**Who and why**
- Hospitals lose nurses' time to walking urine and stool samples to the laboratory. We want a sample delivery robot: a self-driving cabinet in which a patient or nurse stands capped tubes, and which weighs them, locks them in and takes them to the laboratory.
- We build it as a specialist maker. Dealers install and service it with ordinary tools.

**Volume and cost**
- 100 a year. A premium product: reliability comes first, but cost matters.

**Samples**
- Twenty round-bottomed tubes, 16 x 100 mm, with caps up to 19.5 mm across. Some tubes measure only 15.2 mm.
- Payload 5 kg. It must register a single tube of about 17 g.
- Locked tubes resist a 15 N pull, also without power, and do not crack. Staff can unlock them by hand.
- Tubes go in between 750 and 1,050 mm above the floor, beside a touch screen.
- A spill stays away from the electrics and wipes off.

**Size and mass**
- At most 550 mm wide, 610 mm long and 1,150 mm high.
- At most 70 kg.

**Driving**
- At least 1 m/s on level floors; 5% ramps, loaded.
- Eight hours between charges, then it charges itself at a dock.
- Finds its way among people, beds and glass doors, and never drives down a stair.

**Safety and abuse**
- Emergency stop; when stopped, staff can still push it away.
- Stays standing when leaned on with 80 N at its highest point.
- Takes a 100 N kick at foot height.

**Service**
- The battery is changed with the robot standing on its wheels.

The designer's answer:

### What the loads come to

I plan for 55 kg, or 60 kg (589 N) with the payload. A 5% ramp then pulls with 29 N, rolling at 2% takes 12 N, and a start at 0.5 m/s² takes 30 N: 71 N in all. The other cases are the 80 N lean at the top and the 100 N kick.

### A round base that turns on the spot

Two driven wheels on the middle line let a 500 mm round body turn without sweeping its corners through people. Steered wheels would need room to manoeuvre at every bed and lift. Only the rear stop button (39 mm), the screen's chin (12 mm in the middle, 48 mm at its corners) and the service door's four screws (11 mm) stand clearly outside the circle. The robot is 551 mm long.

Three castors carry the rest: one 164 mm ahead of the axle and two 180 mm behind. Three rigid points always touch the floor, so the scan plane and the scale do not rock. A front pair would rock, but would tip later; the check at the end shows the price.

### Keeping the tyres on the floor

With rigid castors, the driven wheels must be sprung. Four springs of 2.3 N/mm, pressed 13 mm, give 120 N. The axle itself weighs about 83 N, so the tyres carry some 203 N. At a friction of 0.5 they pull 102 N, against the 71 N needed. With the axle 10 mm down, at the end of its travel, about 111 N remains; that still gives 55 N for the 41 N of steady climbing.

Each tyre hangs 70 mm outside its guide posts. On separate slides, that offset would load the bushes with 7 N m a side. One steel beam, 46 x 12 mm, clamps both axles, so the two moments meet in the beam. If the suspension stops and a tyre carries half the loaded robot, the beam sees 295 N x 70 mm / 840 mm³ = 25 MPa.

### Wheels without gears

The 71 N ask for 71 x 0.085 / 2 = 3.0 N m at each wheel. A hub motor gives 7 N m rated and 135 rpm, which is 1.2 m/s on a 170 mm tyre. A geared motor would need space inboard, where the brake, the carrier and the beam are. One 6903 bearing lies on each side of the tyre's middle.

Each wheel has a 5 N m spring-applied brake. Together they hold 10 / 0.085 = 118 N where the tyres grip at 0.6, four times the ramp's pull. A pull knob with two cables releases them, so staff can push the robot.

### Seeing people, glass and stairs

A lidar looks out of a slot 218 to 266 mm high, with about 240 degrees free. It misses glass, so seven ultrasonic pairs back it up. Seven cliff sensors look at the floor.

Where the tyres grip at 0.6, the brakes slow 60 kg at 2 m/s². From 0.4 m/s, with a 40 ms delay, the robot stops in 16 + 41 = 57 mm, or in 63 mm at a friction of 0.5; the front sensors lead the trailing castor's contact by 75 mm. From 1.2 m/s it needs about 415 mm. The map must therefore bar stairs, and the robot slows to 0.4 m/s near an edge or when unsure of its place. Down a 5% ramp at a friction of 0.5, only 1.22 m/s² remain, and the stop from 0.4 m/s would take 16 + 66 = 82 mm, more than the 75 mm lead. There it must slow to 0.3 m/s, which takes 12 + 37 = 49 mm.

### Holding twenty tubes without cracking one

A lid over the tubes would lock them all, but it would get in the way of each patient. Instead each seat has its own sprung stainless pawl with a rubber shoe. A tube can be pushed in at any time, and a pull rolls the shoe tighter until the pawl's tail meets the lock plate. The 5.5 mm of rubber then limits the pinch. I estimate a grip of 45 N on a 16 mm tube and 18 N on a 15.2 mm one.

Opening means moving one plate 4 mm against twenty springs: 20 x 11 N mm / 4.6 mm = 48 N as it meets the pawls, and about 53 N at the end of its stroke, before friction. A NEMA 17 motor with a Tr8 x 2 screw gives 120 N. The screw holds itself without power, and two turns of a knob behind the service door open the lock by hand. At a thread friction of 0.2 that takes 53 N x 3.5 mm x 0.3 = 56 N mm, or 6 N at the knob's rim, before the drag of plate and motor. Socket screws in the door would call for a key that ward staff don't carry, so four knurled ones, turned by the fingers, hold it.

### Weighing, and where a spill goes

Rack, lock and deck stand on one 20 kg load cell. About 5 kg of tare and 5 kg of payload use half its range; four screws stop the plate after 0.5 mm. The deck floats 3 mm above the hood. A seal in that gap would spoil the reading, so a 2 mm kerb on the hood stands under a groove in the deck with 2.5 mm of air.

Liquid in the seats drains into a pan of about 0.45 litre, freely only once the tubes that stand on the drains are lifted. Twenty tubes hold 0.3 litre.

### Screen and hood

The screen leans 17 degrees. At 30 degrees its chin would stand about 50 mm ahead of the base. The display's middle is only about 780 mm high, which suits a wheelchair better than a tall person.

The hood is 1.2 mm DC01 sheet, rolled, welded and powder-coated: stiff, easy to wipe and free of moulds. Dowels locate its foot, and four M4 screws under the deck hold its top.

### Processes for a hundred a year

Injection moulds would not pay back at this volume.
- Plates are laser-cut steel or aluminium; columns are turned from bar.
- The skirt is vacuum-formed ABS, the one large shape with double curvature. The base covers curve one way only, so 3 mm ABS sheet is cut flat and rolled hot.
- Bezels, sensor seats, liners and lugs are sintered PA12, each with the curve of its wall built in. The screen housing is sintered too.
- The tube holder is milled from acetal in one set-up, but for two threads in its rear face.

The hub motors' stators and magnet rings, the lock motor, brakes, bearings, castors, battery, lidar, sensors, computer, driver and display are bought.

### Power and leads

The battery holds 25.6 V x 20 Ah = 512 Wh. It feeds the drive through a contactor, and everything else through the power board. Either of the two stop buttons breaks two channels: contactor and brakes, and the driver's safe torque off. Wheel leads hang in loops for the suspension's travel. One bundle rises through the waist, and the hood's leads part at one plug by the service door.

### Building and opening it

The chassis grows upward from the bottom plate: posts, axle, springs, then the deck with the electronics. The beam's screws are set only when that deck holds the posts, so that the posts line up the carriers. Skirt, top plate, battery and covers follow, then the upper frame with the scale, the hood and the deck.

For a battery change, the rear cover and two straps come off and the pack lifts 58 mm. Its foot then passes 4 mm above the ring behind the light, and it slides out backward. Seven of the cover's screws sit in the 31 mm waist and need a short key.

### Check against the brief

- **Size:** met; 500 wide, 551 long, 1,024 high. The base widened for the lean must keep within 550 wide and 610 long.
- **Mass:** met on the estimate of 55 kg, which leaves 15 kg for the larger battery and base; to be weighed.
- **Twenty tubes, 5 kg:** met; four rows of five 16.6 mm seats, and 10 kg on the 20 kg cell. Registering one 17 g tube on a 20 kg cell: to be tested.
- **15 N pull, no cracks:** to be tested; thin tubes have little reserve. Unlocking by hand: met; the door's four knurled screws and the knob, with 6 N at its rim, need no tool. Nothing keeps others from opening them too; whether the door must have a staff lock is a question for the buyer, still open.
- **Loading height:** met; collars end at 889 mm, caps at 949 mm.
- **Spill:** drained and kerbed, and the stop button on the hood is sealed; to be tested. Wiping off is missed in part: hood and deck can be wiped, but the pawls' pockets lie under the deck and the lock plate, out of a cloth's reach: a way to clean them has to be found.
- **Speed and ramp:** met; 1.2 m/s, and 3.0 of 7 N m. At the ramp's foot the axle drops about 4 mm, where the tyres still pull 83 N. If the changes below use up all 70 kg, the same start asks 89 N, and the wheel springs must press harder.
- **Eight hours:** met with a new pack for a robot that mostly stands, at about 50 W (512 / 50 = 10 h); aged to 80%, the pack lasts 8.2 h, too close to call until the power is measured. Missed in a shift with much driving: at 80 W it ends after 6.4 h. That shift takes 80 x 8 = 640 Wh, or 640 / 0.8 = 800 Wh if the pack may age to 80%, so a 35 Ah pack (896 Wh) must go in, which needs a larger bay and adds weight.
- **Docking:** two charging strips and two beacon receivers are fitted; to be tested. The dock itself is still to be designed.
- **People, beds and glass:** to be tested.
- **Stairs:** to be tested at 0.4 m/s, and at 0.3 m/s down a ramp, where the sums hold once the front castor trails; until it has swung round, the sensors' lead is shorter. The wider castor pair that the lean asks for swings where the front cliff sensors sit, so their places and lead must be set anew. In reverse, the one rear sensor, in the middle, may see a slanting edge only after a castor has reached it: a sensor must be added behind each rear castor. At full speed: missed, as safety rests on the map alone. A depth sensor at the front must see a missing floor at least 48 + 590 = 638 mm ahead of the castors, however they stand: that is the stop from 1.2 m/s down a 5% ramp at a friction of 0.5, where (102 - 29) / 60 = 1.22 m/s² remain. Its own delay and the heavier battery add to that. Its place and its way to the brakes have to be worked out.
- **Stop and pushing away:** both are fitted; the force at the release knob is to be tested. The button at the back is out of easy reach from the screen, so a second one stands on the hood, 35 mm behind the screen's upper edge.
- **80 N lean:** missed. With the front castor trailing, the line from its contact to the tyre's passes 114 mm from the axle's middle: 540 N x 0.114 / 1.024 = 60 N, perhaps 65 N with the mass a little further back, and less where the suspension gives way and the body leans. This is the price of the single front castor. A wider pair must replace it, and the rear pair must move out as well: after reversing, its wheels stand 158 mm behind the axle, which with the mass 12 mm back holds only 540 N x 0.146 / 1.024 = 77 N. Every tipping line must lie at least 80 x 1.024 / 540 = 152 mm from the centre of mass, seen from above and however the castors stand, so the base must grow; whether the 550 mm allowed also cover what the springs and the lean add has to be worked out, and the robot may rock, so how four castors all keep touching the floor must be settled too.
- **100 N kick:** to be tested. A skirt bracket takes half of it at 141 MPa, and a steel deck 1 mm inside backs the covers, except across the battery's 160 mm notch at the back; how the skirt shares the load, and the plastic itself, are open.
- **Battery change on its wheels:** met with the 20 Ah pack; that the larger one comes out the same way is to be checked.
- **Ordinary tools:** the screws take hexagon keys, spanners and a cross-head driver; whether dealers reach them all is to be tried.
- **Reliability:** not shown; the lives of pawls, bushes and moving leads need sums and an endurance run.
- **Cost:** not costed.

The larger battery with its bay, the wider castors and base with their cliff sensors, the depth sensor, the dock and a way to clean the pawls' pockets are not in the model that follows yet. All hold up its release, and so do trials of the lean and of the floor sensor at a mock stair edge.

design.py (build123d, millimetres) builds the pieces and their assembly, and ends with product, the parts list, where each made piece names the folder of its shop programs. Its other words: bodies: what moves as one, the first standing still; joins: how the copies of a body hold; joints: a tree, each at 0 in the pose drawn; stops: copies that meet at the end of a range; couples: gears, screws, belts and cables; followers: pushed along until they touch; rolls: how it runs on the floor; springs: their two ends; cables: drawn only; order: each copy with the way it comes from, and how far; show: about six seconds of the product at work; along: threaded on before the wire is fixed; carries: the load of its use; yearly: how many are made in a year; spec: the ratings, loads, sizes and flows of such a product; drives: what moves each axis; tools: tool points with their payload. Part 1 of 5:

FILE: design.py
"""Specimen delivery robot: a round differential-drive base under a module that weighs, locks and carries twenty sample tubes.

x points forward, y to the robot's left, z up; the origin lies on the floor under the middle of the drive axle.
"""
import math
from functools import cache

from build123d import *


# ---------------------------------------------------------------- outside of the base
BODY_R = 250
SKIRT_Z, SKIRT_TOP = 46, 114
SKIRT_R, SKIRT_ROUND, SKIRT_DRAFT, SKIRT_WALL = 248, 37, 3, 3
LIGHT_H, LIGHT_W, GLUE_LINE = 8, 8, 0.15
COVER_GAP = 0.8  # the covers hang on the top plate's rim screws, clear of the light ring
COVER_Z, COVER_TOP, COVER_T = SKIRT_TOP + LIGHT_H + COVER_GAP, 335, 3
COVER_RING_R, COVER_RING_T, RIM_INSERT_D, RIM_INSERT_L = 229, 12, 5, 8
LAP_R, LAP_W, LAP_H = BODY_R - COVER_T - 0.5, 8, 8  # a ring on the light ring backs the covers' lower edge
LED_WALL_R, LED_WALL_T, LED_T, LED_LEAD_ANGLE = LAP_R - LAP_W - 0.05, 2, 1.5, 176  # the light strip is stuck on this wall, and shines outward
SEAM_GAP = 0.2
SLOT_Z, SLOT_H, SLOT_ANGLE, SLOT_FILLET = 218, 48, 76, 8
SLOT_SWEEP = 29  # the slot's back walls fall away from the lidar by this angle
LINER_WALL, LINER_RIM = 2.5, 9
WELL_X, WELL_R = 199, 40  # the well in which the lidar stands
LIDAR_X, LIDAR_W, LIDAR_H, LIDAR_HEAD_D, LIDAR_HEAD_H, LIDAR_HOLES = 204, 50, 43, 44, 16, 36
COLLAR_H = 27
SHIELD_W, SHIELD_LAP = 54, 10  # the back of the well stays with the lidar when the front cover is drawn off
SEAM_SLOT_ANGLE, SEAM_LEVELS, SEAM_SLOT_L, SEAM_SLOT_W = 104, (149, 297), 24, 6.2  # the screws that join the cover's halves are reached through these slots
SEAM_SCREW_TURN, LUG_H, LUG_INSIDE, LUG_WEB = 9, 20, 5.5, 6
LUG_BORE, LUG_MOUTH = SEAM_SLOT_W + 0.2, 42  # so far behind the seam the bore opens into a channel, and its roof ends 2 thick
GRILLE_ANGLES, GRILLE_Z, GRILLE_L = range(17, 30, 2), 255, 90
PANEL_ANGLE, PANEL_R, PANEL_Z, PANEL_W, PANEL_H, PANEL_WALL = 145, 222, 159, 96, 44, 3  # the recess for the main switch and the brake release, with 22 mm for a finger on each side of the knob
SWITCH_AT, KNOB_AT, KNOB_THREAD, RELEASE_STROKE, PANEL_SCREW_PITCH, PANEL_FLANGE, PANEL_FLANGE_W = 30, -14, 16, 20, 50, 18, 66
REAR_SONAR, DOCK_ANGLES, DOCK_PROUD, DOCK_T, DOCK_EYE_LEVEL = 180, (-159, 159), 2, 13, 7.5
STRIP_LEVEL, STRIP_L, STRIP_W, STRIP_T, STRIP_HOLES, STUD_SLEEVE = -5, 64, 14, 3, 46, (8, 14)
SONAR_Z, SONAR_PITCH, SONAR_D, SONAR_DEPTH, SONAR_SCREW_DROP = 94, 26, 19, 8, 7
SONAR_H, SONAR_SHORT, SONAR_LONG = 28, 68, 88
SHORT_SONARS, LONG_SONARS = (-20, 0, 20), (-43.5, 43.5)
EYE_Z, EYE_L, EYE_H = 298, 120, 34  # the sonar above the slot
NOTCH_ANGLE, NOTCH_W, NOTCH_R, NOTCH_TOP, NOTCH_SCREW_Z = 68.5, 21, 238, 92, 77
CLIFF_ANGLE, CLIFF_W, CLIFF_R, CLIFF_TOP, CLIFF_RIB, CLIFF_HOLE_D, CLIFF_HOLE_Z = 18, 37, 222, 65, 2, 3.5, 58
CLIFF_ANGLES = (-CLIFF_ANGLE, CLIFF_ANGLE, 180)
GUARD_ANGLES, GUARD_R, GUARD_Z, GUARD_SLOT = (-58, 58, -122, 122), 216, 55, (18, 8)  # cliff sensors that look through the skirt's floor, ahead of and behind each tyre
POCKET_WALL, POCKET_CORNER = 2.5, 4.5
BOSS_ANGLE, BOSS_Z, BOSS_D = 30.5, 97, 10
TOP_PLATE_T, RIM_SCREW_R, RIM_SCREWS = 5, 238, 14
WAIST_Z, WAIST_H, WAIST_R, WAIST_WALL, WAIST_FLARE = COVER_TOP + TOP_PLATE_T, 31, 227, 3, 4
WAIST_BAND_H = WAIST_H - 0.5  # the spacers carry the upper module, not the band
WAIST_SCREW_R, WAIST_SCREW_LEVELS, WAIST_LUG, WAIST_PEG_R, WAIST_GROOVE_ANGLE = 224.7, (8, 21), 3, 221, 73

# ---------------------------------------------------------------- outside of the upper module
FLOOR_Z, FLOOR_T = WAIST_Z + WAIST_H, 3
SHELL_Z, SHELL_TOP, SHEET = FLOOR_Z + FLOOR_T, 875, 1.2
SHELL_RING_R, SHELL_RING_T = 232, 3
FRONT_X, SIDE_X, SIDE_ANGLE = 204, 239, 115  # inner faces of the three flats
SCOOP_R, SCOOP_Z = 250, 474
LIP_Z, LIP_R = 852, 5
BACK_X, BACK_TOP, BACK_FOOT_R, BACK_TOP_R = -188, 1024, 10, 19
WINDOW_Z, WINDOW_W, WINDOW_H, WINDOW_R, WINDOW_T, WINDOW_LAP = 962, 274, 50, 3, 4, 5
TAPE_T = 0.5  # an elastic bond lets the window grow in the steel cover
DOOR_Z, DOOR_W, DOOR_H, DOOR_LAP = 735, 266, 220, 16
DOOR_HOLE, RIVET_NUT_D, RIVET_NUT_L, RIVET_NUT_NECK = 5.2, 6, 10.5, 4
STOP_Z = 905
FRONT_STOP = 170, 100  # on the top cover, within reach from the screen
SCREEN_X, SCREEN_TOP, SCREEN_W, SCREEN_H, SCREEN_LEAN = FRONT_X + SHEET, 866, 286, 200, 17
SCREEN_BROW, SCREEN_BROW_R, SCREEN_FACE, SCREEN_CHIN_R, SCREEN_WALL, SCREEN_LIP = 5, 3, 183, 8, 2.5, 4
DISPLAY_DOWN, DISPLAY_W, DISPLAY_H, DISPLAY_LAP, DISPLAY_T = 91, 218, 138, 8, 5
SCREEN_SCREWS = [(y, z) for y in (-135, 135) for z in (695, 800)]
CLAMP_Y, CLAMP_HOLES, GASKET_T, GASKET_ROOM = 123, 90, 2, 1.4
DISPLAY_BOX, DISPLAY_LEAD_Z = (150, 60, 12), 725
DECK_GAP = 3  # the weighed deck must not touch the hood
DECK_X, DECK_L, DECK_W, DECK_T, DECK_Z = -11, 295, 305, 3, SHELL_TOP + DECK_GAP
# The deck clears the kerb by 2.5: its coats take 0.25 of that and its sag under the rated load 1.0, which leaves 1.25 for the stack of parts.
KERB_INSET, KERB_W, KERB_H = 5, 3, 2  # a kerb on the hood stands under a drip groove in the deck, whose rim sheds a spill outside it
DRIP_GROOVE_W, DRIP_GROOVE_DEPTH, KERB_CORNER = 8, 1.5, 6
ROW_PITCH, COLUMN_PITCH, ROWS, COLUMNS = 36, 53, 4, 5
TUBE_D, TUBE_L, CAP_D, CAP_H, CAP_TOP = 16, 100, 19.5, 11, 949
SEAT_D, SEAT_LEAD_IN = 16.6, 0.8  # takes a 16 x 100 sample tube
TUBE_COLLAR_D, TUBE_COLLAR_H, TUBE_COLLAR_SEAT = 21, 7.5, 19

# ---------------------------------------------------------------- wheels; along a wheel's axis, 0 is the middle of the tyre and + is outward
WHEEL_D, TYRE_W, TRACK, TREAD_BLOCKS, TREAD_DEPTH, TREAD_GROOVES = 170, 46, 380, 54, 2, (-12, -4, 4, 12)
AXLE_Z = WHEEL_D / 2
RIM_D, RIM_FLANGE_D, RIM_W, RIM_FLANGE_T = 130, 136, 40, 3
TYRE_BORE = 126  # stretched on to the rim
DISH_D, DISH_HUB_D, DISH_DEPTH, DISH_BEVEL = 122, 44, 3, 2
HUB_BORE, HUB_FLOOR, HUB_SCREW_R, HUB_COVER_T = 116, 12, 61.5, 4
SPIGOT_L, O_RING_ROOT, O_RING_GROOVE, O_RING_AT = 4.5, 113.6, 2, -18
STACK_D, STACK_L, STACK_AT, STATOR_SLOTS, MAGNETS, AIR_GAP = 103, 20, -4, 27, 30, 0.5
BEARING_BORE, BEARING_D, BEARING_W = 17, 30, 7  # 6903
JOURNAL_D, BEARING_SEAT_D = BEARING_BORE - 0.01, BEARING_D - 0.02  # g6 and N7: the standing inner rings slide on, the turning outer rings are pressed
DRIVE_HUB_D, DRIVE_HUB_FLATS, DRIVE_HUB_END, COVER_BOSS_D, COVER_BOSS_END = 26, 23, -42, 38, -30
AXLE_D, AXLE_SEAT_D, AXLE_FLATS, AXLE_BORE, AXLE_END, AXLE_SHOULDER = 16, 20, 14, 10, -85, -55
KEY_W, KEY_L, KEY_AT, KEYWAY_DEPTH = 6, 14, 3.5, 3.5  # DIN 6885
LEAD_SLOT_AT, LEAD_SLOT_L, LEAD_SLOT_W, LEAD_AT = -12, 14, 9, -8
MOTOR_LEAD_D, SHEATH_END = 8, -34  # three cores of 1.5 mm2 and seven screened signal cores
HALL_ANGLES, HALL, HALL_BOARD_AT = (-100, -60, -20), (1.5, 4, 3), -17.6  # in every third slot, 240 electrical degrees apart
BRAKE_D, BRAKE_L, BRAKE_SCREW_X, BRAKE_DISC_AT = 78, 24, 32, -37
LEVER_R, LEVER_AT, LEVER_T, LEVER_SEAT_D, LEVER_TURN, SHEATH_X, SHEATH_D = 56, -49.5, 2.8, 72, 20, 30, 5  # the brake's hand release
CASTOR_D, CASTOR_W, CASTOR_TREAD, CASTOR_H, CASTOR_TRAIL, CASTOR_SEAT = 65, 54, 18.5, 70, 22, 3
FRONT_CASTOR, FRONT_CASTOR_TURN = (164, 0), 90
REAR_CASTORS = [(-180, -86), (-180, 86)]
CASTOR_HOLE_D, OPENING_H = 126, 22

# ---------------------------------------------------------------- chassis
PLATE_T = 4
BOTTOM_Z, BOTTOM_R, BOTTOM_T = SKIRT_Z + SKIRT_WALL, 208, 6
BOTTOM_TOP = BOTTOM_Z + BOTTOM_T
MID_Z, MID_R = 184, BODY_R - COVER_T - 1  # the lidar deck backs the covers against a kick
MID_TOP = MID_Z + PLATE_T
WHEEL_WELL, BRAKE_WELL, BAY = (-90, 90, 160, 217), (-44, 44, 131, 173), (-104, 112, 0, 165)  # rear and front x, inner and outer y
TRAVEL = 10  # of the suspension, each way
CARRIER_L, CARRIER_W, CARRIER_H, CARRIER_Z = 132, 30, 32, 80
CARRIER_Y = TRACK / 2 + AXLE_SHOULDER - CARRIER_W / 2
POST_D, POST_X, STOP_D, STOP_L = 10, 52, 18, 14
BUSH_D, BUSH_L, BUSH_PLAY, BUSH_FLANGE_D, BUSH_FLANGE_T = 12, 12, 0.08, 15, 1  # the flange passes through the carrier's bore
POST_SEAT_D, POST_SPIGOT_D, POST_SPIGOT_L, WASHER_T = 8, 7.98, 3.5, 2  # each post stands in a reamed hole at both ends
SPRING_D, SPRING_WIRE, SPRING_COILS, SPRING_FREE, SEAT_FLANGE_T = 24, 2.2, 10, 79, 6
GUIDE_L, GUIDE_D, GUIDE_SEAT_D, GLUE_PLAY = 68, 18, 16, 0.04
GUIDE_PLAY = 0.15  # the guide tubes are bonded into the carriers on the posts, which line them up
SPRING_Z = CARRIER_Z + CARRIER_H
SPRING_L = MID_Z - SEAT_FLANGE_T - SPRING_Z
BUMP_Z = CARRIER_Z + GUIDE_L + BUSH_FLANGE_T + TRAVEL
BEAM_W, BEAM_T, CLAMP_GRID, KEY_WAY_D = 46, 12, (30, 16), 11  # one beam clamps both axles
BEAM_Z = AXLE_Z - AXLE_FLATS / 2 - BEAM_T
COLUMN_D, CASTOR_PLATE_T = 16, 6
CASTOR_PLATE_TOP = CASTOR_H + CASTOR_PLATE_T
FRONT_COLUMNS = [(FRONT_CASTOR[0], -76), (FRONT_CASTOR[0], 76)]
REAR_COLUMNS, TAIL_COLUMNS = [(-88, -124), (-88, 124)], [(-140, -155), (-140, 155)]
UPPER_COLUMNS = [(130, 0), (90, -146), (90, 146), (-150, -125), (-150, 125)]
SKIRT_SCREWS = [(x, s * y) for x, y in ((125, 125), (-120, 155)) for s in (-1, 1)]
HANGER_R, HANGER_T, HANGER_W, HANGER_Z, HANGER_FLANGE, HANGER_SCREW_R = NOTCH_R - POCKET_WALL, 4, 18, 71, 30, 214
HANGER_ANGLES = (-NOTCH_ANGLE, -BOSS_ANGLE, BOSS_ANGLE, NOTCH_ANGLE)
BATTERY_X, BATTERY, SOCKET_RIM = -120, (164, 150, 118), 3  # it stands on the rear castor plate, in a notch of the lidar deck
BATTERY_SOCKETS = {"load": (-70, -50), "data": (-70, 0), "charge": (-70, 50)}
BATTERY_TOP, BATTERY_LIFT, BATTERY_NOTCH_X = CASTOR_PLATE_TOP + BATTERY[2], 58, -34
STRAP_PLACES, STRAP_W, STRAP_T, STRAP_SPAN, STRAP_FOOT, STRAP_SCREW_Y = (BATTERY_X - 42, BATTERY_X + 42), 30, 1.5, 160, 19, 92
PAD_T, PAD_ROOM = 8, 5.5
WHEEL_LEAD_Y, PANEL_HOLE, SONAR_HOLE = 95, (-117, 100), (70, 92)
MID_CABLE_HOLES = [(0, -WHEEL_LEAD_Y), (0, WHEEL_LEAD_Y), PANEL_HOLE, SONAR_HOLE]
CABLE_HOLE_D = 25
TRUNK = (-185, 0)  # where the cables rise through the waist
WAIST_SPACERS = [(x, y) for x in (-120, 120) for y in (-135, 135)]
WAIST_SPACER_D, DOWEL_SEAT_D, WAIST_DOWELS = 30, 5.98, [(0, -180), (20, 180)]

# Units on the lidar deck: middle, size of the case, and the four or two ears' holes about the middle
COMPUTER = (0, 172), (120, 84, 40), (134, 60)
DRIVER = (-10, -174), (130, 88, 32), (144, 60)
CONTACTOR = (70, -90), (44, 36, 46), (56, 0)
FUSE_BLOCK = (-115, -150), (36, 60, 28), (0, 72)
RESISTOR = (-115, 158), (30, 50, 16), (0, 62)
EAR_T, SOCKET_H = 2, 6
POWER_BOARD = (48, 0), (130, 130), (120, 120)
RACK_BOARD = (-130, 0), (60, 110), (50, 100)
BOARD_T, BOARD_LIFT = 1.6, 8
POWER_SOCKETS = {"supply": (-56, -44), "contactor": (-56, -27), "right brake": (-56, -13), "left brake": (-56, -1), "stop": (-56, 13), "light": (-56, 28), "driver": (-56, 44),
                 "release": (-36, 58), "sonar bus": (56, -38), "upper sonar": (56, -20), "computer": (56, -2), "trunk": (56, 39)}
RACK_SOCKETS = {"trunk": (-22, -32), "motor": (22, -32), "load cell": (22, 0), "display": (22, 34), "right fork": (0, -48), "left fork": (0, 48)}

# ---------------------------------------------------------------- upper frame, scale and lock
FRAME_POSTS, PROFILE_W = [(x, y) for x in (-120, 120) for y in (-100, 100)], 30
SHELF_Z, SHELF_X, SHELF_L, SHELF_W = 746, -15, 340, 300
SHELF_TOP = SHELF_Z + PLATE_T
HOOD_PILLARS = [(x, y) for x in (-135, 115) for y in (-138, 138)]
HOOD_DOWELS, HOOD_BAR_T = [(0, -240), (0, 240)], 3
HOOD_BAR_Z = SHELL_TOP - SHEET - HOOD_BAR_T
TRUNK_HOLE, HOOD_SOCKET, HOOD_SOCKET_D = (-162, -72), (-163, -110), 20  # all of the hood's leads part at one plug, just inside the service door
SPEAKER = (-148, 88), (30, 44, 36), (0, 56)
MOUNT_D, MOUNT_H = 15, 15
SCALE_X, SCALE_L, SCALE_W = 10, 180, 150
MOUNTS = [(SCALE_X + x, y) for x in (-78, 78) for y in (-63, 63)]
OVERLOAD_SCREWS = [(x, y) for x in (-60, 45) for y in (-40, 40)]
SCALE_Z = SHELF_TOP + MOUNT_H
CELL_X, CELL, CELL_HOLES = 30, (130, 30, 22), (106, 15)
CELL_Z = SCALE_Z + 2 * PLATE_T
WEIGH_Z = CELL_Z + CELL[2] + PLATE_T
WEIGH_T, WEIGH_NOSE_W = 8, 96  # it overhangs the head of the load cell
WEIGH_TOP = WEIGH_Z + WEIGH_T
HOLDER_FRONT, HOLDER_L, HOLDER_W, HOLDER_H, HOLDER_Z, SEAT_DEPTH, DRAIN_D = 62, 157, 282, 25, 843, 21, 8
HOLDER_TOP, HOLDER_REAR = HOLDER_Z + HOLDER_H, HOLDER_FRONT - HOLDER_L
LEDGE_L, LEDGE_DROP = 29, 17  # carries the fork sensors and the lead screw's steady
RACK_POST_GRID, RACK_POST_D, RACK_SPIGOT_D, LOCK_GUIDE_D = (108, 262), 14, 8, 10
HOLDER_BORES, HOLDER_PLAY = (8.1, 8.7), 0.15  # the right posts locate the acetal holder, the left ones let it grow, and none squeezes it
PAWL_BACK, PAWL_T, PAWL_HUB_D, PAWL_BORE, TAIL_L, TAIL_W, TAIL_LEAN = 19, 5, 8, 3.2, 6, 3, 11  # a pawl stands so far behind each tube's axis
CAM_MIDDLE, CAM_R, CAM_ARC, SHOE_RUBBER = (-1.7, -3.5), 12.7, (-55, 18), 5.5  # its face is an eccentric that meets the tube 18 degrees below the pivot
NOSE_R, NOSE_ARC = 9.7, (CAM_ARC[1], 30)  # a nose behind the shoe takes the drag of a pull
PAWL_OPEN = -10  # degrees from its place on a 16 mm tube
PAWL_POCKET_L, PAWL_POCKET_W, PAWL_POCKET_DEPTH, PAWL_POCKET_R = 25, 13, 17, 3.5  # drains into the seat
ROD_D, ROD_L, ROD_GROOVE = 3, 242, 3.1
PAWL_Z = HOLDER_TOP - ROD_GROOVE + ROD_D / 2
KEEPER_T, KEEPER_W, KEEPER_SLOT_W, KEEPER_THREAD = 3, 250, 19, 9
LOCK_Z, LOCK_T, LOCK_PLAY, LOCK_STROKE, SLOT_PLAYS = HOLDER_TOP + KEEPER_T, 2, 0.4, 4, (0.3, 1.6)
LOCK_HOLE, TAIL_SLOT_W, TAIL_STOP = 18, 7, 3.8  # the edge that lifts a pawl stands so far behind its pivot
LOCK_TAB_X, LOCK_TAB_W, TONGUE_X, TONGUE_W, TONGUE_L, TONGUE_DROP = 86, 60, -103, 46, 23, 14
LOCK_AXIS_Y, LOCK_AXIS_Z = -COLUMN_PITCH / 2, HOLDER_Z - 6  # the lead screw runs back under the holder, between two lines of drains, to a knob just inside the service door
MOTOR_X, MOTOR_W, MOTOR_L, MOTOR_HOLES, MOTOR_PILOT, LEAD, SCREW_L = 112, 42.3, 34, 31, 22, 2, 300  # NEMA 17
MOTOR_BRACKET_T, MOTOR_BRACKET_W, MOTOR_BRACKET_FOOT, MOTOR_FOOT_HOLES = 3, 70, 34, [(126, -28), (126, 28)]
STEADY_T, STEADY_BORE, STEADY_PITCH, STEADY_THREAD = 6, 8.6, 34, 7
FORK_X, FORK_Y = -116, 22
PAN_L, PAN_W, PAN_H, PAN_WALL, PAN_DRAFT, PAN_CORNER = 144, 246, 15, 1.5, 5, 12  # the rack pillars guide it within 1 mm
OPENING_X, OPENING_L, OPENING_W = -8, 200, 286  # in the top cover, under the deck
SCANNER, SCANNER_HOLES, SCANNER_BRACKET_Z = (30, 50, 36), 36, 932

# Metric coarse threads: pitch and clearance hole
PITCH = {2: 0.4, 3: 0.5, 4: 0.7, 5: 0.8, 6: 1, 8: 1.25, 10: 1.5}
CLEAR = {2: 2.4, 3: 3.4, 4: 4.5, 5: 5.5, 6: 6.6, 8: 9, 10: 10.5}
SINK = {3: 6.8, 4: 9}  # countersinks for ISO 10642 heads
EDGE_BREAK = 0.3  # on the cut edges that a hand meets
LOW = (Align.CENTER, Align.CENTER, Align.MIN)
HIGH = (Align.CENTER, Align.CENTER, Align.MAX)
SIDES = (-1, 1)  # right, left


def sin(degrees):
    return math.sin(math.radians(degrees))


def cos(degrees):
    return math.cos(math.radians(degrees))


def tan(degrees):
    return math.tan(math.radians(degrees))


def polar(radius, angle):
    return radius * cos(angle), radius * sin(angle)


def grid(pitches, counts=(2, 2), middle=(0, 0)):
    """The places of a rectangular pattern; a pitch of 0 gives one row."""
    xs, ys = ([m + p * (k - (n - 1) / 2) for k in range(n)] if p else [m] for p, n, m in zip(pitches, counts, middle))
    return [(x, y) for x in xs for y in ys]


def facing(angle, radius, z):
    """A plane that looks outward from the robot's axis, with its y upward."""
    return Plane((*polar(radius, angle), z), x_dir=(-sin(angle), cos(angle), 0), z_dir=(cos(angle), sin(angle), 0))


def ears(unit):
    return grid(unit[2], middle=unit[0])


CASTORS = [FRONT_CASTOR, *REAR_CASTORS]
FOOTED_COLUMNS = FRONT_COLUMNS + REAR_COLUMNS
COLUMNS_LOW = FOOTED_COLUMNS + TAIL_COLUMNS
POSTS = grid((2 * POST_X, 2 * CARRIER_Y))
BATTERY_PINS = [p for pitches in ((BATTERY[0] + 7, 90), (0, BATTERY[1] + 7)) for p in grid(pitches, middle=(BATTERY_X, 0))]
STRAP_SCREWS = [(x, s * STRAP_SCREW_Y) for x in STRAP_PLACES for s in SIDES]
RIM_HOLES = [polar(RIM_SCREW_R, k * 360 / RIM_SCREWS) for k in range(RIM_SCREWS)]
HALF_RING_HOLES = [(x, y) for x, y in RIM_HOLES if x > 0]
WAIST_PEGS = [polar(WAIST_PEG_R, 45 + k * 90) for k in range(4)]
HANGER_SCREWS = [polar(HANGER_SCREW_R, a) for a in HANGER_ANGLES]
LIDAR_SCREWS = grid((LIDAR_HOLES, LIDAR_HOLES), middle=(LIDAR_X, 0))
UNIT_SCREWS = [p for unit in (COMPUTER, DRIVER, CONTACTOR, FUSE_BLOCK, RESISTOR) for p in ears(unit)]
HUB_SCREWS = [polar(HUB_SCREW_R, 30 + k * 60) for k in range(6)]
TUBES = grid((ROW_PITCH, COLUMN_PITCH), (ROWS, COLUMNS), (DECK_X, 0))
RACK_POSTS = grid(RACK_POST_GRID, middle=(DECK_X, 0))
PAWLS = [(x - PAWL_BACK, y) for x, y in TUBES]
RODS = grid((ROW_PITCH, 0), (ROWS, 1), (DECK_X - PAWL_BACK, 0))
KEEPER_SCREWS = grid((2 * ROW_PITCH, COLUMN_PITCH), (2, COLUMNS - 1), (DECK_X - PAWL_BACK, 0))
CELL_FOOT_SCREWS, CELL_HEAD_SCREWS = (grid((0, CELL_HOLES[1]), middle=(CELL_X + s * CELL_HOLES[0] / 2, 0)) for s in SIDES)
FORK_SCREWS = [(FORK_X, s * (FORK_Y + 13)) for s in SIDES]
MOTOR_FOOT_SCREWS = [(x, y + LOCK_AXIS_Y) for x, y in MOTOR_FOOT_HOLES]
LEDGE_END, LEDGE_H = HOLDER_REAR - LEDGE_L, HOLDER_H - LEDGE_DROP
STEADY_SCREWS = grid((STEADY_PITCH, 0), middle=(0, HOLDER_Z + LEDGE_H / 2 - LOCK_AXIS_Z))
STEADY_TAPS = [(LEDGE_END, LOCK_AXIS_Y + y, LEDGE_H / 2) for y, _ in STEADY_SCREWS]
PAN_STOPS = grid((PAN_L + 3, 100), middle=(DECK_X, 0))
DOOR_SCREWS = [(180 + math.degrees(u / BODY_R), DOOR_Z + v) for u, v in grid((DOOR_W + DOOR_LAP, DOOR_H - 40))]
SONAR_R = SKIRT_R - (SKIRT_TOP - SONAR_Z) * tan(SKIRT_DRAFT)
DOCK_FACE = facing(0, SONAR_R + DOCK_PROUD, SONAR_Z)
PANEL_FACE = facing(PANEL_ANGLE, PANEL_R, PANEL_Z)
PANEL_SCREWS = [tuple(PANEL_FACE.from_local_coords((s * PANEL_SCREW_PITCH / 2, 0, 7 - PANEL_FLANGE)))[:2] for s in SIDES]
SEAM_SLOT = polar(BODY_R - COVER_T / 2, SEAM_SLOT_ANGLE)
SEAM_FACE = Plane((0, SEAM_SLOT[1] + SEAM_SLOT[0] * tan(SEAM_SCREW_TURN), 0), x_dir=(*polar(1, 90 - SEAM_SCREW_TURN), 0), z_dir=(*polar(1, 180 - SEAM_SCREW_TURN), 0))
SCREEN_FACE_PLANE = Plane((SCREEN_BROW + DISPLAY_DOWN * sin(SCREEN_LEAN), 0, -DISPLAY_DOWN * cos(SCREEN_LEAN)), x_dir=(0, 1, 0), z_dir=(cos(SCREEN_LEAN), 0, sin(SCREEN_LEAN)))


# ================================================================ features that many pieces share
def turned(*outline):
    """A solid of revolution about Z from (diameter, z) corners."""
    with BuildPart() as piece:
        with BuildSketch(Plane.XZ):
            Polygon(*[(d / 2, z) for d, z in outline], align=None)
        revolve(axis=Axis.Z)
    return piece.part


@cache
def tapped_hole(size, depth):
    """A blind thread that runs down from z = 0, with the tap drill's run-out and point."""
    core, drilled = round(size - PITCH[size], 1), depth + 3 * PITCH[size]
    return turned((0, 0), (size, 0), (size, -depth), (core, -depth), (core, -drilled), (0, -drilled - core / 2 / tan(59)))


def sunk_hole(size, thickness):
    """A countersunk clearance hole that runs down from z = 0."""
    return turned((0, 0), (SINK[size], 0), (CLEAR[size], (CLEAR[size] - SINK[size]) / 2), (CLEAR[size], -thickness), (0, -thickness))


def holes(*groups):
    """Round holes from (diameter, places) pairs, to be taken from a sketch."""
    with BuildSketch() as pattern:
        for diameter, places in groups:
            with Locations(*places):
                Circle(diameter / 2)
    return pattern.sketch


def oval(length, height):
    with BuildSketch() as outline:
        SlotOverall(length, height)
    return outline.sketch


def prism(plane, sketch, length):
    with BuildPart() as solid:
        with BuildSketch(plane):
            add(sketch)
        extrude(amount=length)
    return solid.part


def rolled_face(radius, z0, z1, seam):
    """An upright cylinder face that is open at the seam's angle."""
    half = math.degrees(SEAM_GAP / 2 / radius)
    arc = Edge.make_three_point_arc(*[(*polar(radius, seam + a), z0) for a in (half, 180, 360 - half)])
    face = Face.extrude(arc, (0, 0, z1 - z0))
    return face if face.normal_at().dot(face.position_at(0.5, 0.5)) > 0 else -face


def sheet_metal(faces, thickness):
    """Sheet grown from a trimmed surface, so that its edges stand square to it as the laser leaves them."""
    with BuildPart() as sheet:
        add(Solid.thicken(Shell(faces) if len(faces) > 1 else faces[0], thickness))
    return sheet.part


def dressed_sheet(faces, thickness, seams=(), dress=chamfer):
    """Sheet whose cut edges are broken on both sides, but for round holes and the edges that melt into these seams."""
    with BuildPart() as sheet:
        add(sheet_metal(faces, thickness))
        sides = sheet.faces().filter_by(lambda face: face.area > abs(thickness) * face.outer_wire().length)
        borders = [edge for side in sides for edge in side.edges()]
        cut_edges = [edge for edge in borders if borders.count(edge) == 1 and not edge.is_closed]
        dress([edge for edge in cut_edges if all(seam.distance_to(edge @ 0.5) > EDGE_BREAK for seam in seams)], EDGE_BREAK)
    return sheet.part


def weld_roots(faces):
    """The inner outline of a panel, which stays square and lies on the shell."""
    return [face.outer_wire() for face in faces]


def rims(flat):
    """The outline of a flat plate, on both its faces."""
    return [edge for face in flat.faces().filter_by(Plane.XY) for edge in face.outer_wire().edges()]


def bent_strip(corners, thickness, width):
    """A strip along Y, bent along (x, z) corners of its middle with an inner radius of one thickness."""
    with BuildPart() as strip:
        with BuildSketch(Plane.XZ):
            with BuildLine():
                FilletPolyline(*corners, radius=1.5 * thickness)
                offset(amount=thickness / 2, side=Side.BOTH, kind=Kind.INTERSECTION)
            make_face()
            for end, near in ((corners[0], corners[1]), (corners[-1], corners[-2])):
                with Locations(Location(end, math.degrees(math.atan2(end[1] - near[1], end[0] - near[0])))):
                    Rectangle(thickness, 1.2 * thickness, align=(Align.MIN, Align.CENTER), mode=Mode.SUBTRACT)
        extrude(amount=width / 2, both=True)
    return strip.part


# ================================================================ skirt and its sensors
@cache
def skirt_form(inset):
    """The skirt's bowl as a full body, so far inside its outer face."""
    bend = SKIRT_ROUND - inset
    rim = SKIRT_R - inset / cos(SKIRT_DRAFT)
    with BuildPart() as bowl:
        with BuildSketch(Plane.XZ) as half:
            foot = rim - (SKIRT_TOP - SKIRT_Z - inset) * tan(SKIRT_DRAFT)
            Polygon((0, SKIRT_Z + inset), (foot, SKIRT_Z + inset), (rim, SKIRT_TOP - GLUE_LINE), (0, SKIRT_TOP - GLUE_LINE), align=None)
            fillet(half.vertices().group_by(Axis.Y)[0].sort_by(Axis.X)[-1], bend)
        revolve(axis=Axis.Z)
    return bowl.part.rotate(Axis.Z, 180)


@cache
def floor_openings(*boxes):
    """The castors' holes, and boxes on both sides of the robot."""
    with BuildSketch() as wells:
        for side in SIDES:
            for rear, front, inner, outer in boxes:
                with Locations(((rear + front) / 2, side * (inner + outer) / 2)):
                    Rectangle(front - rear, outer - inner)
        fillet(wells.vertices(), 6)
        with Locations(*CASTORS):
            Circle(CASTOR_HOLE_D / 2)
    return wells.sketch


def notch(angle, width, radius, top, more=0):
    """The room of a notch that opens downward and outward in the skirt."""
    with BuildPart() as room:
        with BuildSketch(Plane.XY.offset(top + more).rotated((0, 0, angle))):
            with Locations((radius - more, 0)):
                RectangleRounded(60, width + 2 * more, POCKET_CORNER + more, align=(Align.MIN, Align.CENTER))
        extrude(amount=-70)
    return room.part


SKIRT_WINDOWS = [(a, SONAR_SHORT) for a in (*SHORT_SONARS, REAR_SONAR)] + [(a, SONAR_LONG) for a in (*LONG_SONARS, *DOCK_ANGLES)]
SIDE_NOTCH, CLIFF_NOTCH = (NOTCH_W, NOTCH_R, NOTCH_TOP), (CLIFF_W, CLIFF_R, CLIFF_TOP)
SKIRT_NOTCHES = [(s * NOTCH_ANGLE, *SIDE_NOTCH) for s in SIDES] + [(a, *CLIFF_NOTCH) for a in CLIFF_ANGLES]
GUARD_PLACES = [Rot(0, 0, a) * Pos(GUARD_R, 0) for a in GUARD_ANGLES]
COLUMN_HEAD_HOLE = 13


def make_skirt():
    with BuildPart() as skirt:
        add(skirt_form(0))
        add(skirt_form(SKIRT_WALL), mode=Mode.SUBTRACT)
        with BuildSketch(Plane.XY.offset(SKIRT_Z)):
            add(floor_openings(WHEEL_WELL, BAY))
            add(holes((CLEAR[4], SKIRT_SCREWS), (COLUMN_HEAD_HOLE, FRONT_COLUMNS)))
            with Locations(*GUARD_PLACES):
                SlotOverall(*GUARD_SLOT, rotation=90)
        extrude(amount=OPENING_H, mode=Mode.SUBTRACT)
        for angle, length in SKIRT_WINDOWS:
            with BuildSketch(facing(angle, BODY_R, SONAR_Z)):
                SlotOverall(length, SONAR_H)
            extrude(amount=-15, mode=Mode.SUBTRACT)
        for sizes in SKIRT_NOTCHES:
            add(notch(*sizes), mode=Mode.SUBTRACT)
        for side in SIDES:
            with Locations(facing(side * BOSS_ANGLE, BODY_R, BOSS_Z)):
                Cylinder(BOSS_D / 2, 10, align=HIGH, mode=Mode.SUBTRACT)
    return skirt.part


def skirt_pocket(width, radius, top):
    with BuildPart() as pocket:
        add(notch(0, width, radius, top, POCKET_WALL))
        add(skirt_form(SKIRT_WALL + 0.05), mode=Mode.INTERSECT)
        add(notch(0, width, radius, top), mode=Mode.SUBTRACT)
    return pocket.part


def make_screw_pocket():
    with BuildPart() as pocket:
        add(skirt_pocket(*SIDE_NOTCH))
        with Locations(facing(0, NOTCH_R, NOTCH_SCREW_Z)):
            Cylinder(CLEAR[4] / 2, 10, mode=Mode.SUBTRACT)
    return pocket.part


def make_cliff_pocket():
    with BuildPart() as pocket:
        add(skirt_pocket(*CLIFF_NOTCH))
        with Locations((CLIFF_R + 6, 0, CLIFF_TOP)):
            Box(6, 16, 10, mode=Mode.SUBTRACT)  # the sensor looks down through it
        with BuildSketch(Plane.XY.offset(CLIFF_TOP + POCKET_WALL)):
            with Locations((CLIFF_R, 0)):
                Rectangle(BODY_R - CLIFF_R, CLIFF_RIB, align=(Align.MIN, Align.CENTER))  # a rib parts its two eyes
        add(extrude(amount=SKIRT_Z - CLIFF_TOP, mode=Mode.PRIVATE).intersect(skirt_form(SKIRT_WALL + 0.05)))
        with Locations(facing(0, CLIFF_R, CLIFF_HOLE_Z)):
            with GridLocations(CLIFF_W / 2, 0, 2, 1):
                Cylinder(CLIFF_HOLE_D / 2, 3 * POCKET_WALL, mode=Mode.SUBTRACT)
    return pocket.part


def make_cliff_seat():  # a level seat on the skirt's rounded floor
    with BuildPart() as seat:
        with BuildSketch(Plane.XY.offset(GUARD_Z)):
            with Locations((GUARD_R, 0)):
                RectangleRounded(14, 28, 2)
                SlotOverall(*GUARD_SLOT, rotation=90, mode=Mode.SUBTRACT)
        extrude(amount=SKIRT_Z - GUARD_Z)
        add(skirt_form(SKIRT_WALL + 0.05), mode=Mode.INTERSECT)
    return seat.part


BOSS_L, BOSS_SHOULDER, BOSS_FOOT_D, BOSS_BORE, BOSS_BORE_DEPTH = 11.5, 8.2, 13, 7.8, 3.5


def make_skirt_boss():
    with BuildPart() as boss:
        Cylinder(BOSS_FOOT_D / 2, BOSS_SHOULDER, align=LOW)
        Cylinder(BOSS_D / 2 - 0.1, BOSS_L, align=LOW)
        Cylinder(CLEAR[4] / 2, BOSS_L, align=LOW, mode=Mode.SUBTRACT)
        with Locations((0, 0, BOSS_L)):
            Cylinder(BOSS_BORE / 2, BOSS_BORE_DEPTH, align=HIGH, mode=Mode.SUBTRACT)
    return boss.part


def sonar_bezel(face, length, height, depth, outer, inner, screw):
    """An oval that fills its window, with a flange behind the wall and a flat seat for the sonar."""
    seat = face.offset(-SONAR_DEPTH)
    with BuildPart() as bezel:
        add(prism(face.offset(-15), oval(length - 0.4, height - 0.4), 20).intersect(outer))
        add(prism(face.offset(-15), oval(length + 6, height + 6), 20).intersect(inner))
        with BuildSketch(seat):
            Rectangle(54, 2 * height)
        extrude(amount=-10, mode=Mode.SUBTRACT)
        with BuildSketch(face.offset(-depth)):
            Rectangle(2 * length, 2 * height)
        extrude(amount=-10, mode=Mode.SUBTRACT)
        with Locations(seat):
            with GridLocations(SONAR_PITCH, 0, 2, 1):
                Cylinder(SONAR_D / 2 + 0.15, 30, mode=Mode.SUBTRACT)
            if screw:
                with Locations((0, -SONAR_SCREW_DROP, 4)):
                    Cylinder(CLEAR[2] / 2, 12, mode=Mode.SUBTRACT)
                    Cylinder(2.2, 10, align=LOW, mode=Mode.SUBTRACT)
    return bezel.part


def skirt_bezel(length):
    return sonar_bezel(facing(0, SONAR_R, SONAR_Z), length, SONAR_H, SONAR_DEPTH + 3, skirt_form(0.5), skirt_form(SKIRT_WALL + 0.05), True)


def make_short_bezel():
    return skirt_bezel(SONAR_SHORT)


def make_long_bezel():
    return skirt_bezel(SONAR_LONG)


def make_upper_bezel():
    outer, inner = (Solid.make_cylinder(r, COVER_TOP).rotate(Axis.Z, 180) for r in (BODY_R + 0.3, BODY_R - COVER_T - 0.05))
    return sonar_bezel(facing(0, BODY_R, EYE_Z), EYE_L * (1 - COVER_T / BODY_R), EYE_H, SONAR_DEPTH + 5, outer, inner, False)


STRIP_SCREWS = grid((STRIP_HOLES, 0), middle=(0, STRIP_LEVEL))
DOCK_EYE, DOCK_EYE_WALL, DOCK_EYE_D = (12, 8, 6), 3, 5


def make_contact_block():
    with BuildPart() as block:
        with BuildSketch(DOCK_FACE.offset(-DOCK_T)):
            SlotOverall(SONAR_LONG + 6, SONAR_H + 6)
        extrude(amount=DOCK_T)
        add(skirt_form(SKIRT_WALL + 0.05), mode=Mode.INTERSECT)
        with BuildSketch(DOCK_FACE):
            SlotOverall(SONAR_LONG - 0.4, SONAR_H - 0.4)
        extrude(amount=-DOCK_T)
        with BuildSketch(DOCK_FACE):
            add(holes((4, STRIP_SCREWS), (STUD_SLEEVE[0] + 0.6, [(0, STRIP_LEVEL)]), (DOCK_EYE_D + 0.4, [(0, DOCK_EYE_LEVEL)])))
        extrude(amount=-DOCK_T, mode=Mode.SUBTRACT)
        with BuildSketch(DOCK_FACE.offset(-DOCK_EYE_WALL)):
            with Locations((0, DOCK_EYE_LEVEL)):
                Rectangle(DOCK_EYE[0] + 0.4, DOCK_EYE[1] + 0.4)
        extrude(amount=-DOCK_T, mode=Mode.SUBTRACT)
    return block.part


def make_charging_strip():  # two M3 screws fix it; the current takes the brass stud in its middle, whose nut clamps metal only
    with BuildPart() as strip:
        with BuildSketch():
            SlotOverall(STRIP_L, STRIP_W)
        extrude(amount=STRIP_T)
        with Locations((0, 0, STRIP_T)):
            add(sunk_hole(4, STRIP_T), mode=Mode.SUBTRACT)
            with GridLocations(STRIP_HOLES, 0, 2, 1):
                add(sunk_hole(3, STRIP_T), mode=Mode.SUBTRACT)
    return strip.part


def make_light_ring():
    return sheet_metal([rolled_face(BODY_R, 0, LIGHT_H, 180)], -LIGHT_W)


@cache
def led_carrier_face():
    return rolled_face(LED_WALL_R, -1, LIGHT_H + LAP_H, 0).cut(wrapped_cut(LED_LEAD_ANGLE, LIGHT_H / 2, Circle(2))).faces()


def make_led_carrier():
    return sheet_metal(led_carrier_face(), -LED_WALL_T)


@cache
def cover_lap_face():
    return [rolled_face(LAP_R, 0, LAP_H, 90)]


def make_cover_lap():  # joins the strip's carrier to the light ring, and closes the light's channel from above
    return sheet_metal(cover_lap_face(), -LAP_W)


# ================================================================ base cover
def wrapped_cut(angle, z, sketch):
    return prism(facing(angle, BODY_R + 5, z), sketch, -45)


def doorway(z, width, height, screws):
    """The cuts for a door in the back, and for its rivet nuts."""
    return [wrapped_cut(180, z, RectangleRounded(2 * BODY_R * math.sin(width / 2 / BODY_R), height, 12)), *[wrapped_cut(*screw, Circle(RIVET_NUT_D / 2)) for screw in screws]]


def door_face(thickness, z, width, height, screws, cuts):
    """The outer face of a door that lies on the round wall."""
    radius = BODY_R + thickness
    face = rolled_face(radius, z - height, z + height, 0) & prism(facing(180, 0, z), RectangleRounded(2 * radius * math.sin(width / 2 / BODY_R), height, 14), 300)
    return face.faces()[0].cut(*[wrapped_cut(*screw, Circle(DOOR_HOLE / 2)) for screw in screws], *cuts).faces()


@cache
def slot_room(more):
    """The left half of the lidar slot, so much larger than its open room."""
    wall = Plane((*polar(BODY_R, SLOT_ANGLE), SLOT_Z + SLOT_H / 2), x_dir=polar(1, SLOT_SWEEP) + (0,), z_dir=polar(1, SLOT_SWEEP - 90) + (0,))
    with BuildPart() as room:
        with BuildSketch(wall.offset(-30)):
            with Locations((-more, 0)):
                RectangleRounded(300, SLOT_H + 2 * more, SLOT_FILLET + more, align=(Align.MIN, Align.CENTER))
        extrude(amount=450)
        with Locations((WELL_X, 0, SLOT_Z + SLOT_H / 2)):
            Cylinder(WELL_R + more, SLOT_H + 2 * more, rotation=(0, 0, -90))
        split(bisect_by=Plane.XZ.offset(5 - 5 * bool(more)), keep=Keep.BOTTOM)
    return room.part


def half_face(middle):
    """The outer face of one half of the base cover."""
    reach = 90 - math.degrees(SEAM_GAP / BODY_R)
    arc = Edge.make_three_point_arc(*[(*polar(BODY_R, middle + a), COVER_Z) for a in (-reach, 0, reach)])
    face = Face.extrude(arc, (0, 0, COVER_TOP - COVER_Z))
    return face if face.normal_at().dot(face.position_at(0.5, 0.5)) > 0 else -face


@cache
def front_cover_face():  # is drawn off forward, past the lidar
    return half_face(0).cut(slot_room(0), mirror(slot_room(0), Plane.XZ), wrapped_cut(0, EYE_Z, SlotOverall(EYE_L, EYE_H))).faces()


def make_front_cover():
    return sheet_metal(front_cover_face(), -COVER_T)


@cache
def rear_cover_face():  # opens on the battery, the fuses and the electronics
    cuts = [wrapped_cut(side * SEAM_SLOT_ANGLE, z, SlotOverall(SEAM_SLOT_L, SEAM_SLOT_W)) for side in SIDES for z in SEAM_LEVELS]
    cuts += [wrapped_cut(180 + side * a, GRILLE_Z, SlotOverall(GRILLE_L, 4, rotation=90)) for side in SIDES for a in GRILLE_ANGLES]
    cuts += [wrapped_cut(PANEL_ANGLE, PANEL_Z, RectangleRounded(PANEL_W, PANEL_H, 6))]
    return half_face(180).cut(*cuts).faces()


def make_rear_cover():
    return sheet_metal(rear_cover_face(), -COVER_T)


def seam_lug(corners, bore, start, end):
    """A block on the cover's inner face, from (outward, backward) corners about the screw, with a bore along the screw."""
    with BuildPart() as lug:
        with BuildSketch(SEAM_FACE * Rot(90, 0, 0)):
            Polygon(*corners, align=None)
        extrude(amount=LUG_H / 2, both=True)
        Cylinder(BODY_R - COVER_T - 0.05, 2 * LUG_H, mode=Mode.INTERSECT)
        with BuildSketch(SEAM_FACE.offset(start)):
            Circle(bore / 2)
        extrude(amount=end - start, mode=Mode.SUBTRACT)
    return lug.part


def make_front_seam_lug():
    return seam_lug([(-LUG_INSIDE, 0), (-LUG_INSIDE, -10), (15, -40), (25, -40), (25, 0)], 4, 0, -8)


def make_rear_seam_lug():  # leads the screw in from its slot, and closes the slot from behind
    with BuildPart() as lug:
        add(seam_lug([(-LUG_INSIDE, 0), (25, 0), (25, 82), (-16, 82), (-LUG_INSIDE, 52)], LUG_BORE, LUG_WEB, LUG_MOUTH))
        with BuildSketch(SEAM_FACE.offset(LUG_MOUTH)):
            with Locations((LUG_BORE / 2, 0)):
                SlotCenterToCenter(LUG_BORE, LUG_BORE)
        extrude(amount=LUG_MOUTH, mode=Mode.SUBTRACT)
        with Locations(SEAM_FACE):
            Cylinder(CLEAR[3] / 2, LUG_WEB, align=LOW, mode=Mode.SUBTRACT)
    return lug.part


def make_cover_ring():  # one half is bonded into each cover, and seven rim screws hold it to the top plate
    with BuildPart() as ring:
        with BuildSketch():
            Circle(BODY_R - COVER_T - 0.05)
            add(holes((2 * COVER_RING_R, [(0, 0)]), (RIM_INSERT_D, HALF_RING_HOLES)), mode=Mode.SUBTRACT)
            split(bisect_by=Plane.YZ.offset(0.5))
        extrude(amount=COVER_RING_T)
    return ring.part


def make_left_liner():
    rim = BODY_R - COVER_T - 0.05
    with BuildPart() as flange:
        with Locations((0, 0, SLOT_Z - LINER_RIM)):
            Cylinder(rim + 1, SLOT_H + 2 * LINER_RIM, arc_size=SLOT_ANGLE + 2.5, align=(Align.NONE, Align.NONE, Align.NONE))
            Cylinder(rim - LINER_WALL, 200, rotation=(0, 0, 180), mode=Mode.SUBTRACT)
    with BuildPart() as liner:
        add(slot_room(LINER_WALL))
        add(flange.part)
        Cylinder(rim, COVER_TOP, rotation=(0, 0, 180), align=LOW, mode=Mode.INTERSECT)
        add(slot_room(0), mode=Mode.SUBTRACT)
        with Locations((WELL_X, 0, SLOT_Z)):
            Cylinder(WELL_R, 10, rotation=(0, 0, -90), mode=Mode.SUBTRACT)
        with Locations((WELL_X, 0, SLOT_Z + SLOT_H)):
            Box(2 * WELL_R, SHIELD_W, 2 * SLOT_H, align=(Align.MAX, Align.CENTER, Align.MAX), mode=Mode.SUBTRACT)  # the lidar passes here
    return liner.part


def make_right_liner():
    with BuildPart() as liner:
        add(make_left_liner().mirror(Plane.XZ))
    return liner.part


def make_lidar_shield():
    outer, top = 2 * (WELL_R + LINER_WALL), SLOT_Z + SLOT_H - MID_TOP - 0.3
    with BuildPart() as shield:
        add(turned((2 * WELL_R - 1.9, COLLAR_H - SHIELD_LAP), (outer, COLLAR_H - SHIELD_LAP), (outer, top), (2 * WELL_R, top), (2 * WELL_R, COLLAR_H), (2 * WELL_R - 1.9, COLLAR_H)))
        Box(outer, SHIELD_W - 0.6, top, align=(Align.MAX, Align.CENTER, Align.MIN), mode=Mode.INTERSECT)
    return shield.part

def make_switch_panel():  # hangs under the lidar deck, behind a window of the rear cover
    width, height = PANEL_W + 2 * PANEL_WALL, PANEL_H + 2 * PANEL_WALL
    with BuildPart() as panel:
        with BuildSketch(PANEL_FACE.offset(-PANEL_WALL)):
            RectangleRounded(width, height, 2)
        extrude(amount=BODY_R - PANEL_R)
        Cylinder(BODY_R - COVER_T - 0.5, COVER_TOP, align=LOW, mode=Mode.INTERSECT)
        with BuildSketch(PANEL_FACE):
            with Locations((0, (PANEL_H + PANEL_WALL) / 2)):
                Rectangle(PANEL_FLANGE_W, PANEL_WALL)
        extrude(amount=-PANEL_FLANGE)
        with BuildSketch(PANEL_FACE):
            RectangleRounded(PANEL_W, PANEL_H, 3)
        extrude(amount=BODY_R - PANEL_R, mode=Mode.SUBTRACT)
        with BuildSketch(PANEL_FACE):
            add(holes((20, [(SWITCH_AT, 0)]), (KNOB_THREAD + 0.4, [(KNOB_AT, 0)])))
        extrude(amount=-PANEL_WALL, mode=Mode.SUBTRACT)
        with BuildSketch(Plane.XY.offset(MID_Z)):
            add(holes((CLEAR[4], PANEL_SCREWS)))
        extrude(amount=-PANEL_WALL, mode=Mode.SUBTRACT)
    return panel.part


def make_lidar_collar():
    with BuildPart() as collar:
        Cylinder(WELL_R - 1, COLLAR_H, align=LOW)
        with BuildSketch():
            with Locations((LIDAR_X - WELL_X, 0)):
                RectangleRounded(LIDAR_W + 0.4, LIDAR_W + 0.4, 16)
        extrude(amount=COLLAR_H, mode=Mode.SUBTRACT)
        with Locations((-WELL_R, 0, 0)):
            Box(44, 20, COLLAR_H - 3, align=LOW, mode=Mode.SUBTRACT)  # way for the plug
        with Locations((11 - WELL_R, 0, 0)):
            Box(4, 18, COLLAR_H, align=LOW, mode=Mode.SUBTRACT)
    return collar.part


# ================================================================ waist
def make_top_plate():
    with BuildPart() as plate:
        with BuildSketch():
            Circle(BODY_R)
            add(holes((CLEAR[6], UPPER_COLUMNS), (CLEAR[8], WAIST_SPACERS), (5.5, WAIST_PEGS), (DOWEL_SEAT_D, WAIST_DOWELS), (CABLE_HOLE_D, [TRUNK])), mode=Mode.SUBTRACT)
        extrude(amount=TOP_PLATE_T)
        chamfer(rims(plate), EDGE_BREAK)
        with Locations(*[(*p, TOP_PLATE_T) for p in RIM_HOLES]):
            add(sunk_hole(4, TOP_PLATE_T), mode=Mode.SUBTRACT)
    return plate.part


def waist_quarter():
    """From 0 to 90 degrees; two screws at each joint lie along the wall in wedge-shaped pockets."""
    inner = WAIST_R - WAIST_WALL
    with BuildPart() as segment:
        with BuildSketch(Plane.XZ):
            with BuildLine():
                Polyline((WAIST_R + WAIST_FLARE, 0.8), (WAIST_R + WAIST_FLARE, 0), (inner - 8, 0), (inner - 8, 2), (inner, 2), (inner, WAIST_BAND_H), (WAIST_R, WAIST_BAND_H), (WAIST_R, WAIST_FLARE + 0.8))
                RadiusArc((WAIST_R, WAIST_FLARE + 0.8), (WAIST_R + WAIST_FLARE, 0.8), -WAIST_FLARE)
            make_face()
        revolve(axis=Axis.Z, revolution_arc=90)
        with BuildSketch():
            Polygon((inner - 4, 0), (inner + 1, 0), (inner + 1, 22), (inner - 4, 52), align=None)  # backs the pockets
            Polygon((0, inner - 4), (52, inner - 4), (22, inner + 1), (0, inner + 1), align=None)
        extrude(amount=WAIST_BAND_H)
        with Locations((*WAIST_PEGS[0], 0)):
            Cylinder(2.5, 4, align=HIGH)
        with Locations(facing(WAIST_GROOVE_ANGLE, WAIST_R - 0.8, WAIST_FLARE + 1)):
            Box(12, WAIST_H, 2, align=(Align.CENTER, Align.MIN, Align.MIN), mode=Mode.SUBTRACT)
        for z in WAIST_SCREW_LEVELS:
            with Locations((WAIST_LUG, WAIST_SCREW_R - 2.5, z)):
                Box(60, 10, 6, align=(Align.MIN, Align.MIN, Align.CENTER), mode=Mode.SUBTRACT)
            with Locations((WAIST_SCREW_R - 1.5, 10, z)):
                Box(10, 50, 6, align=(Align.MIN, Align.MIN, Align.CENTER), mode=Mode.SUBTRACT)
            with Locations(Location((0, WAIST_SCREW_R, z), (0, 90, 0))):
                Cylinder(1.2, 2 * WAIST_LUG, mode=Mode.SUBTRACT)
            with Locations(Location((WAIST_SCREW_R, 0, z), (90, 0, 0))):
                Cylinder(0.85, 21, mode=Mode.SUBTRACT)
    return segment.part


def make_waist_segment():
    with BuildPart() as segment:
        add(waist_quarter(), rotation=(0, 0, -45))  # its chord lies along Y
    return segment.part


def make_floor_plate():
    with BuildPart() as plate:
        with BuildSketch():
            Circle(BODY_R)
            add(holes((CLEAR[8], WAIST_SPACERS + FRAME_POSTS), (6.3, WAIST_DOWELS), (DOWEL_SEAT_D, HOOD_DOWELS), (CABLE_HOLE_D, [TRUNK])), mode=Mode.SUBTRACT)
        extrude(amount=FLOOR_T)
        chamfer(rims(plate), EDGE_BREAK)
    return plate.part


# ================================================================ hood
@cache
def scoop_line(flat, top):
    """A flat that runs down into a hollow arc, which leaves the round wall at SCOOP_Z."""
    sweep = math.degrees(math.acos(1 - (BODY_R - flat) / SCOOP_R))
    start = SCOOP_Z + SCOOP_R * sin(sweep)
    with BuildLine(Plane.XZ) as line:
        Line((flat, top), (flat, start))
        CenterArc((flat + SCOOP_R, start), SCOOP_R, 180, sweep + 5)
    return line.wire()


@cache
def top_line(shift=0):
    """The top cover's underside, from the front lip over the deck and up the raised back."""
    deck, back, cap = SHELL_TOP - SHEET, BACK_X - SHEET - shift, BACK_TOP - SHEET
    foot = BACK_FOOT_R + SHEET
    with BuildLine(Plane.XZ) as line:
        Line((FRONT_X, LIP_Z), (FRONT_X, deck - LIP_R))
        CenterArc((FRONT_X - LIP_R, deck - LIP_R), LIP_R, 0, 90)
        Line((FRONT_X - LIP_R, deck), (back + foot, deck))
        CenterArc((back + foot, deck + foot), foot, 270, -90)
        Line((back, deck + foot), (back, cap - BACK_TOP_R))
        CenterArc((back - BACK_TOP_R, cap - BACK_TOP_R), BACK_TOP_R, 0, 90)
        Line((back - BACK_TOP_R, cap), (-BODY_R - 5, cap))
    return line.wire()


def across(line):
    """The surface that a line in the XZ plane sweeps across the robot."""
    return Shell.extrude(line.moved(Pos(0, -BODY_R - 10, 0)), (0, 2 * BODY_R + 20, 0))


def beyond(line, corner):
    """All that lies on the corner's side of a line in the XZ plane."""
    ends = sorted((line @ 0, line @ 1), key=lambda p: p.Z)
    with BuildPart() as room:
        with BuildSketch(Plane.XZ):
            with BuildLine():
                add(line.rotate(Axis.X, -90))
                Polyline((ends[0].X, ends[0].Z), (corner[0], ends[0].Z), corner, (ends[1].X, corner[1]), (ends[1].X, ends[1].Z))
            make_face()
        extrude(amount=BODY_R + 10, both=True)
    return room.part


@cache
def shell_face():
    clear = (BODY_R + 50, BACK_TOP + 50)
    side = beyond(scoop_line(SIDE_X, SHELL_TOP), clear)
    cuts = [beyond(top_line(1), clear), beyond(scoop_line(FRONT_X, SHELL_TOP), clear), side.rotate(Axis.Z, SIDE_ANGLE), side.rotate(Axis.Z, -SIDE_ANGLE)]
    cuts += [*doorway(DOOR_Z, DOOR_W, DOOR_H, DOOR_SCREWS), wrapped_cut(180, STOP_Z, Circle(22.4 / 2))]
    face = rolled_face(BODY_R, SHELL_Z, BACK_TOP + 10, SIDE_ANGLE)
    for cut in cuts:
        face = face.cut(cut).faces().sort_by(SortBy.AREA)[-1]
    return [face]


def make_shell():
    butt = [Edge.make_line(*[(*polar(r, SIDE_ANGLE), z) for z in (SHELL_Z, SCOOP_Z)]) for r in (BODY_R, BODY_R - SHEET)]
    sheet = dressed_sheet(shell_face(), -SHEET, butt, fillet)
    with BuildPart() as shell:
        add(sheet)
        with BuildSketch(Plane.XY.offset(SHELL_Z - 1)):
            with Locations(polar(BODY_R, SIDE_ANGLE)):
                RegularPolygon(SEAM_GAP / 2 + EDGE_BREAK, 4, rotation=SIDE_ANGLE)
        extrude(amount=SCOOP_Z - SHELL_Z + 2, mode=Mode.SUBTRACT)  # the butt seam is broken outside, and square at its root
    return shell.part


def round_body():
    return Solid.make_cylinder(BODY_R, BACK_TOP + 10).rotate(Axis.Z, 45)


def outward(faces):
    """The faces, turned so that they look forward or up."""
    look = faces[0].normal_at()
    return faces if look.X + look.Z > 0 else [-f for f in faces]


@cache
def front_panel_face():
    cuts = [prism(facing(0, FRONT_X - 5, 0), holes((CLEAR[4], SCREEN_SCREWS), (CABLE_HOLE_D, [(0, DISPLAY_LEAD_Z)])), 10)]
    return outward([f for face in across(scoop_line(FRONT_X, LIP_Z)).faces() for f in (face & round_body()).faces()[0].cut(*cuts).faces()])


def make_front_panel():
    return dressed_sheet(front_panel_face(), SHEET, weld_roots(front_panel_face()))


@cache
def side_panel_face():
    return outward([(face & round_body()).faces()[0] for face in across(scoop_line(SIDE_X, SHELL_TOP - SHEET)).faces()])


def make_side_panel():
    return dressed_sheet(side_panel_face(), SHEET, weld_roots(side_panel_face()))
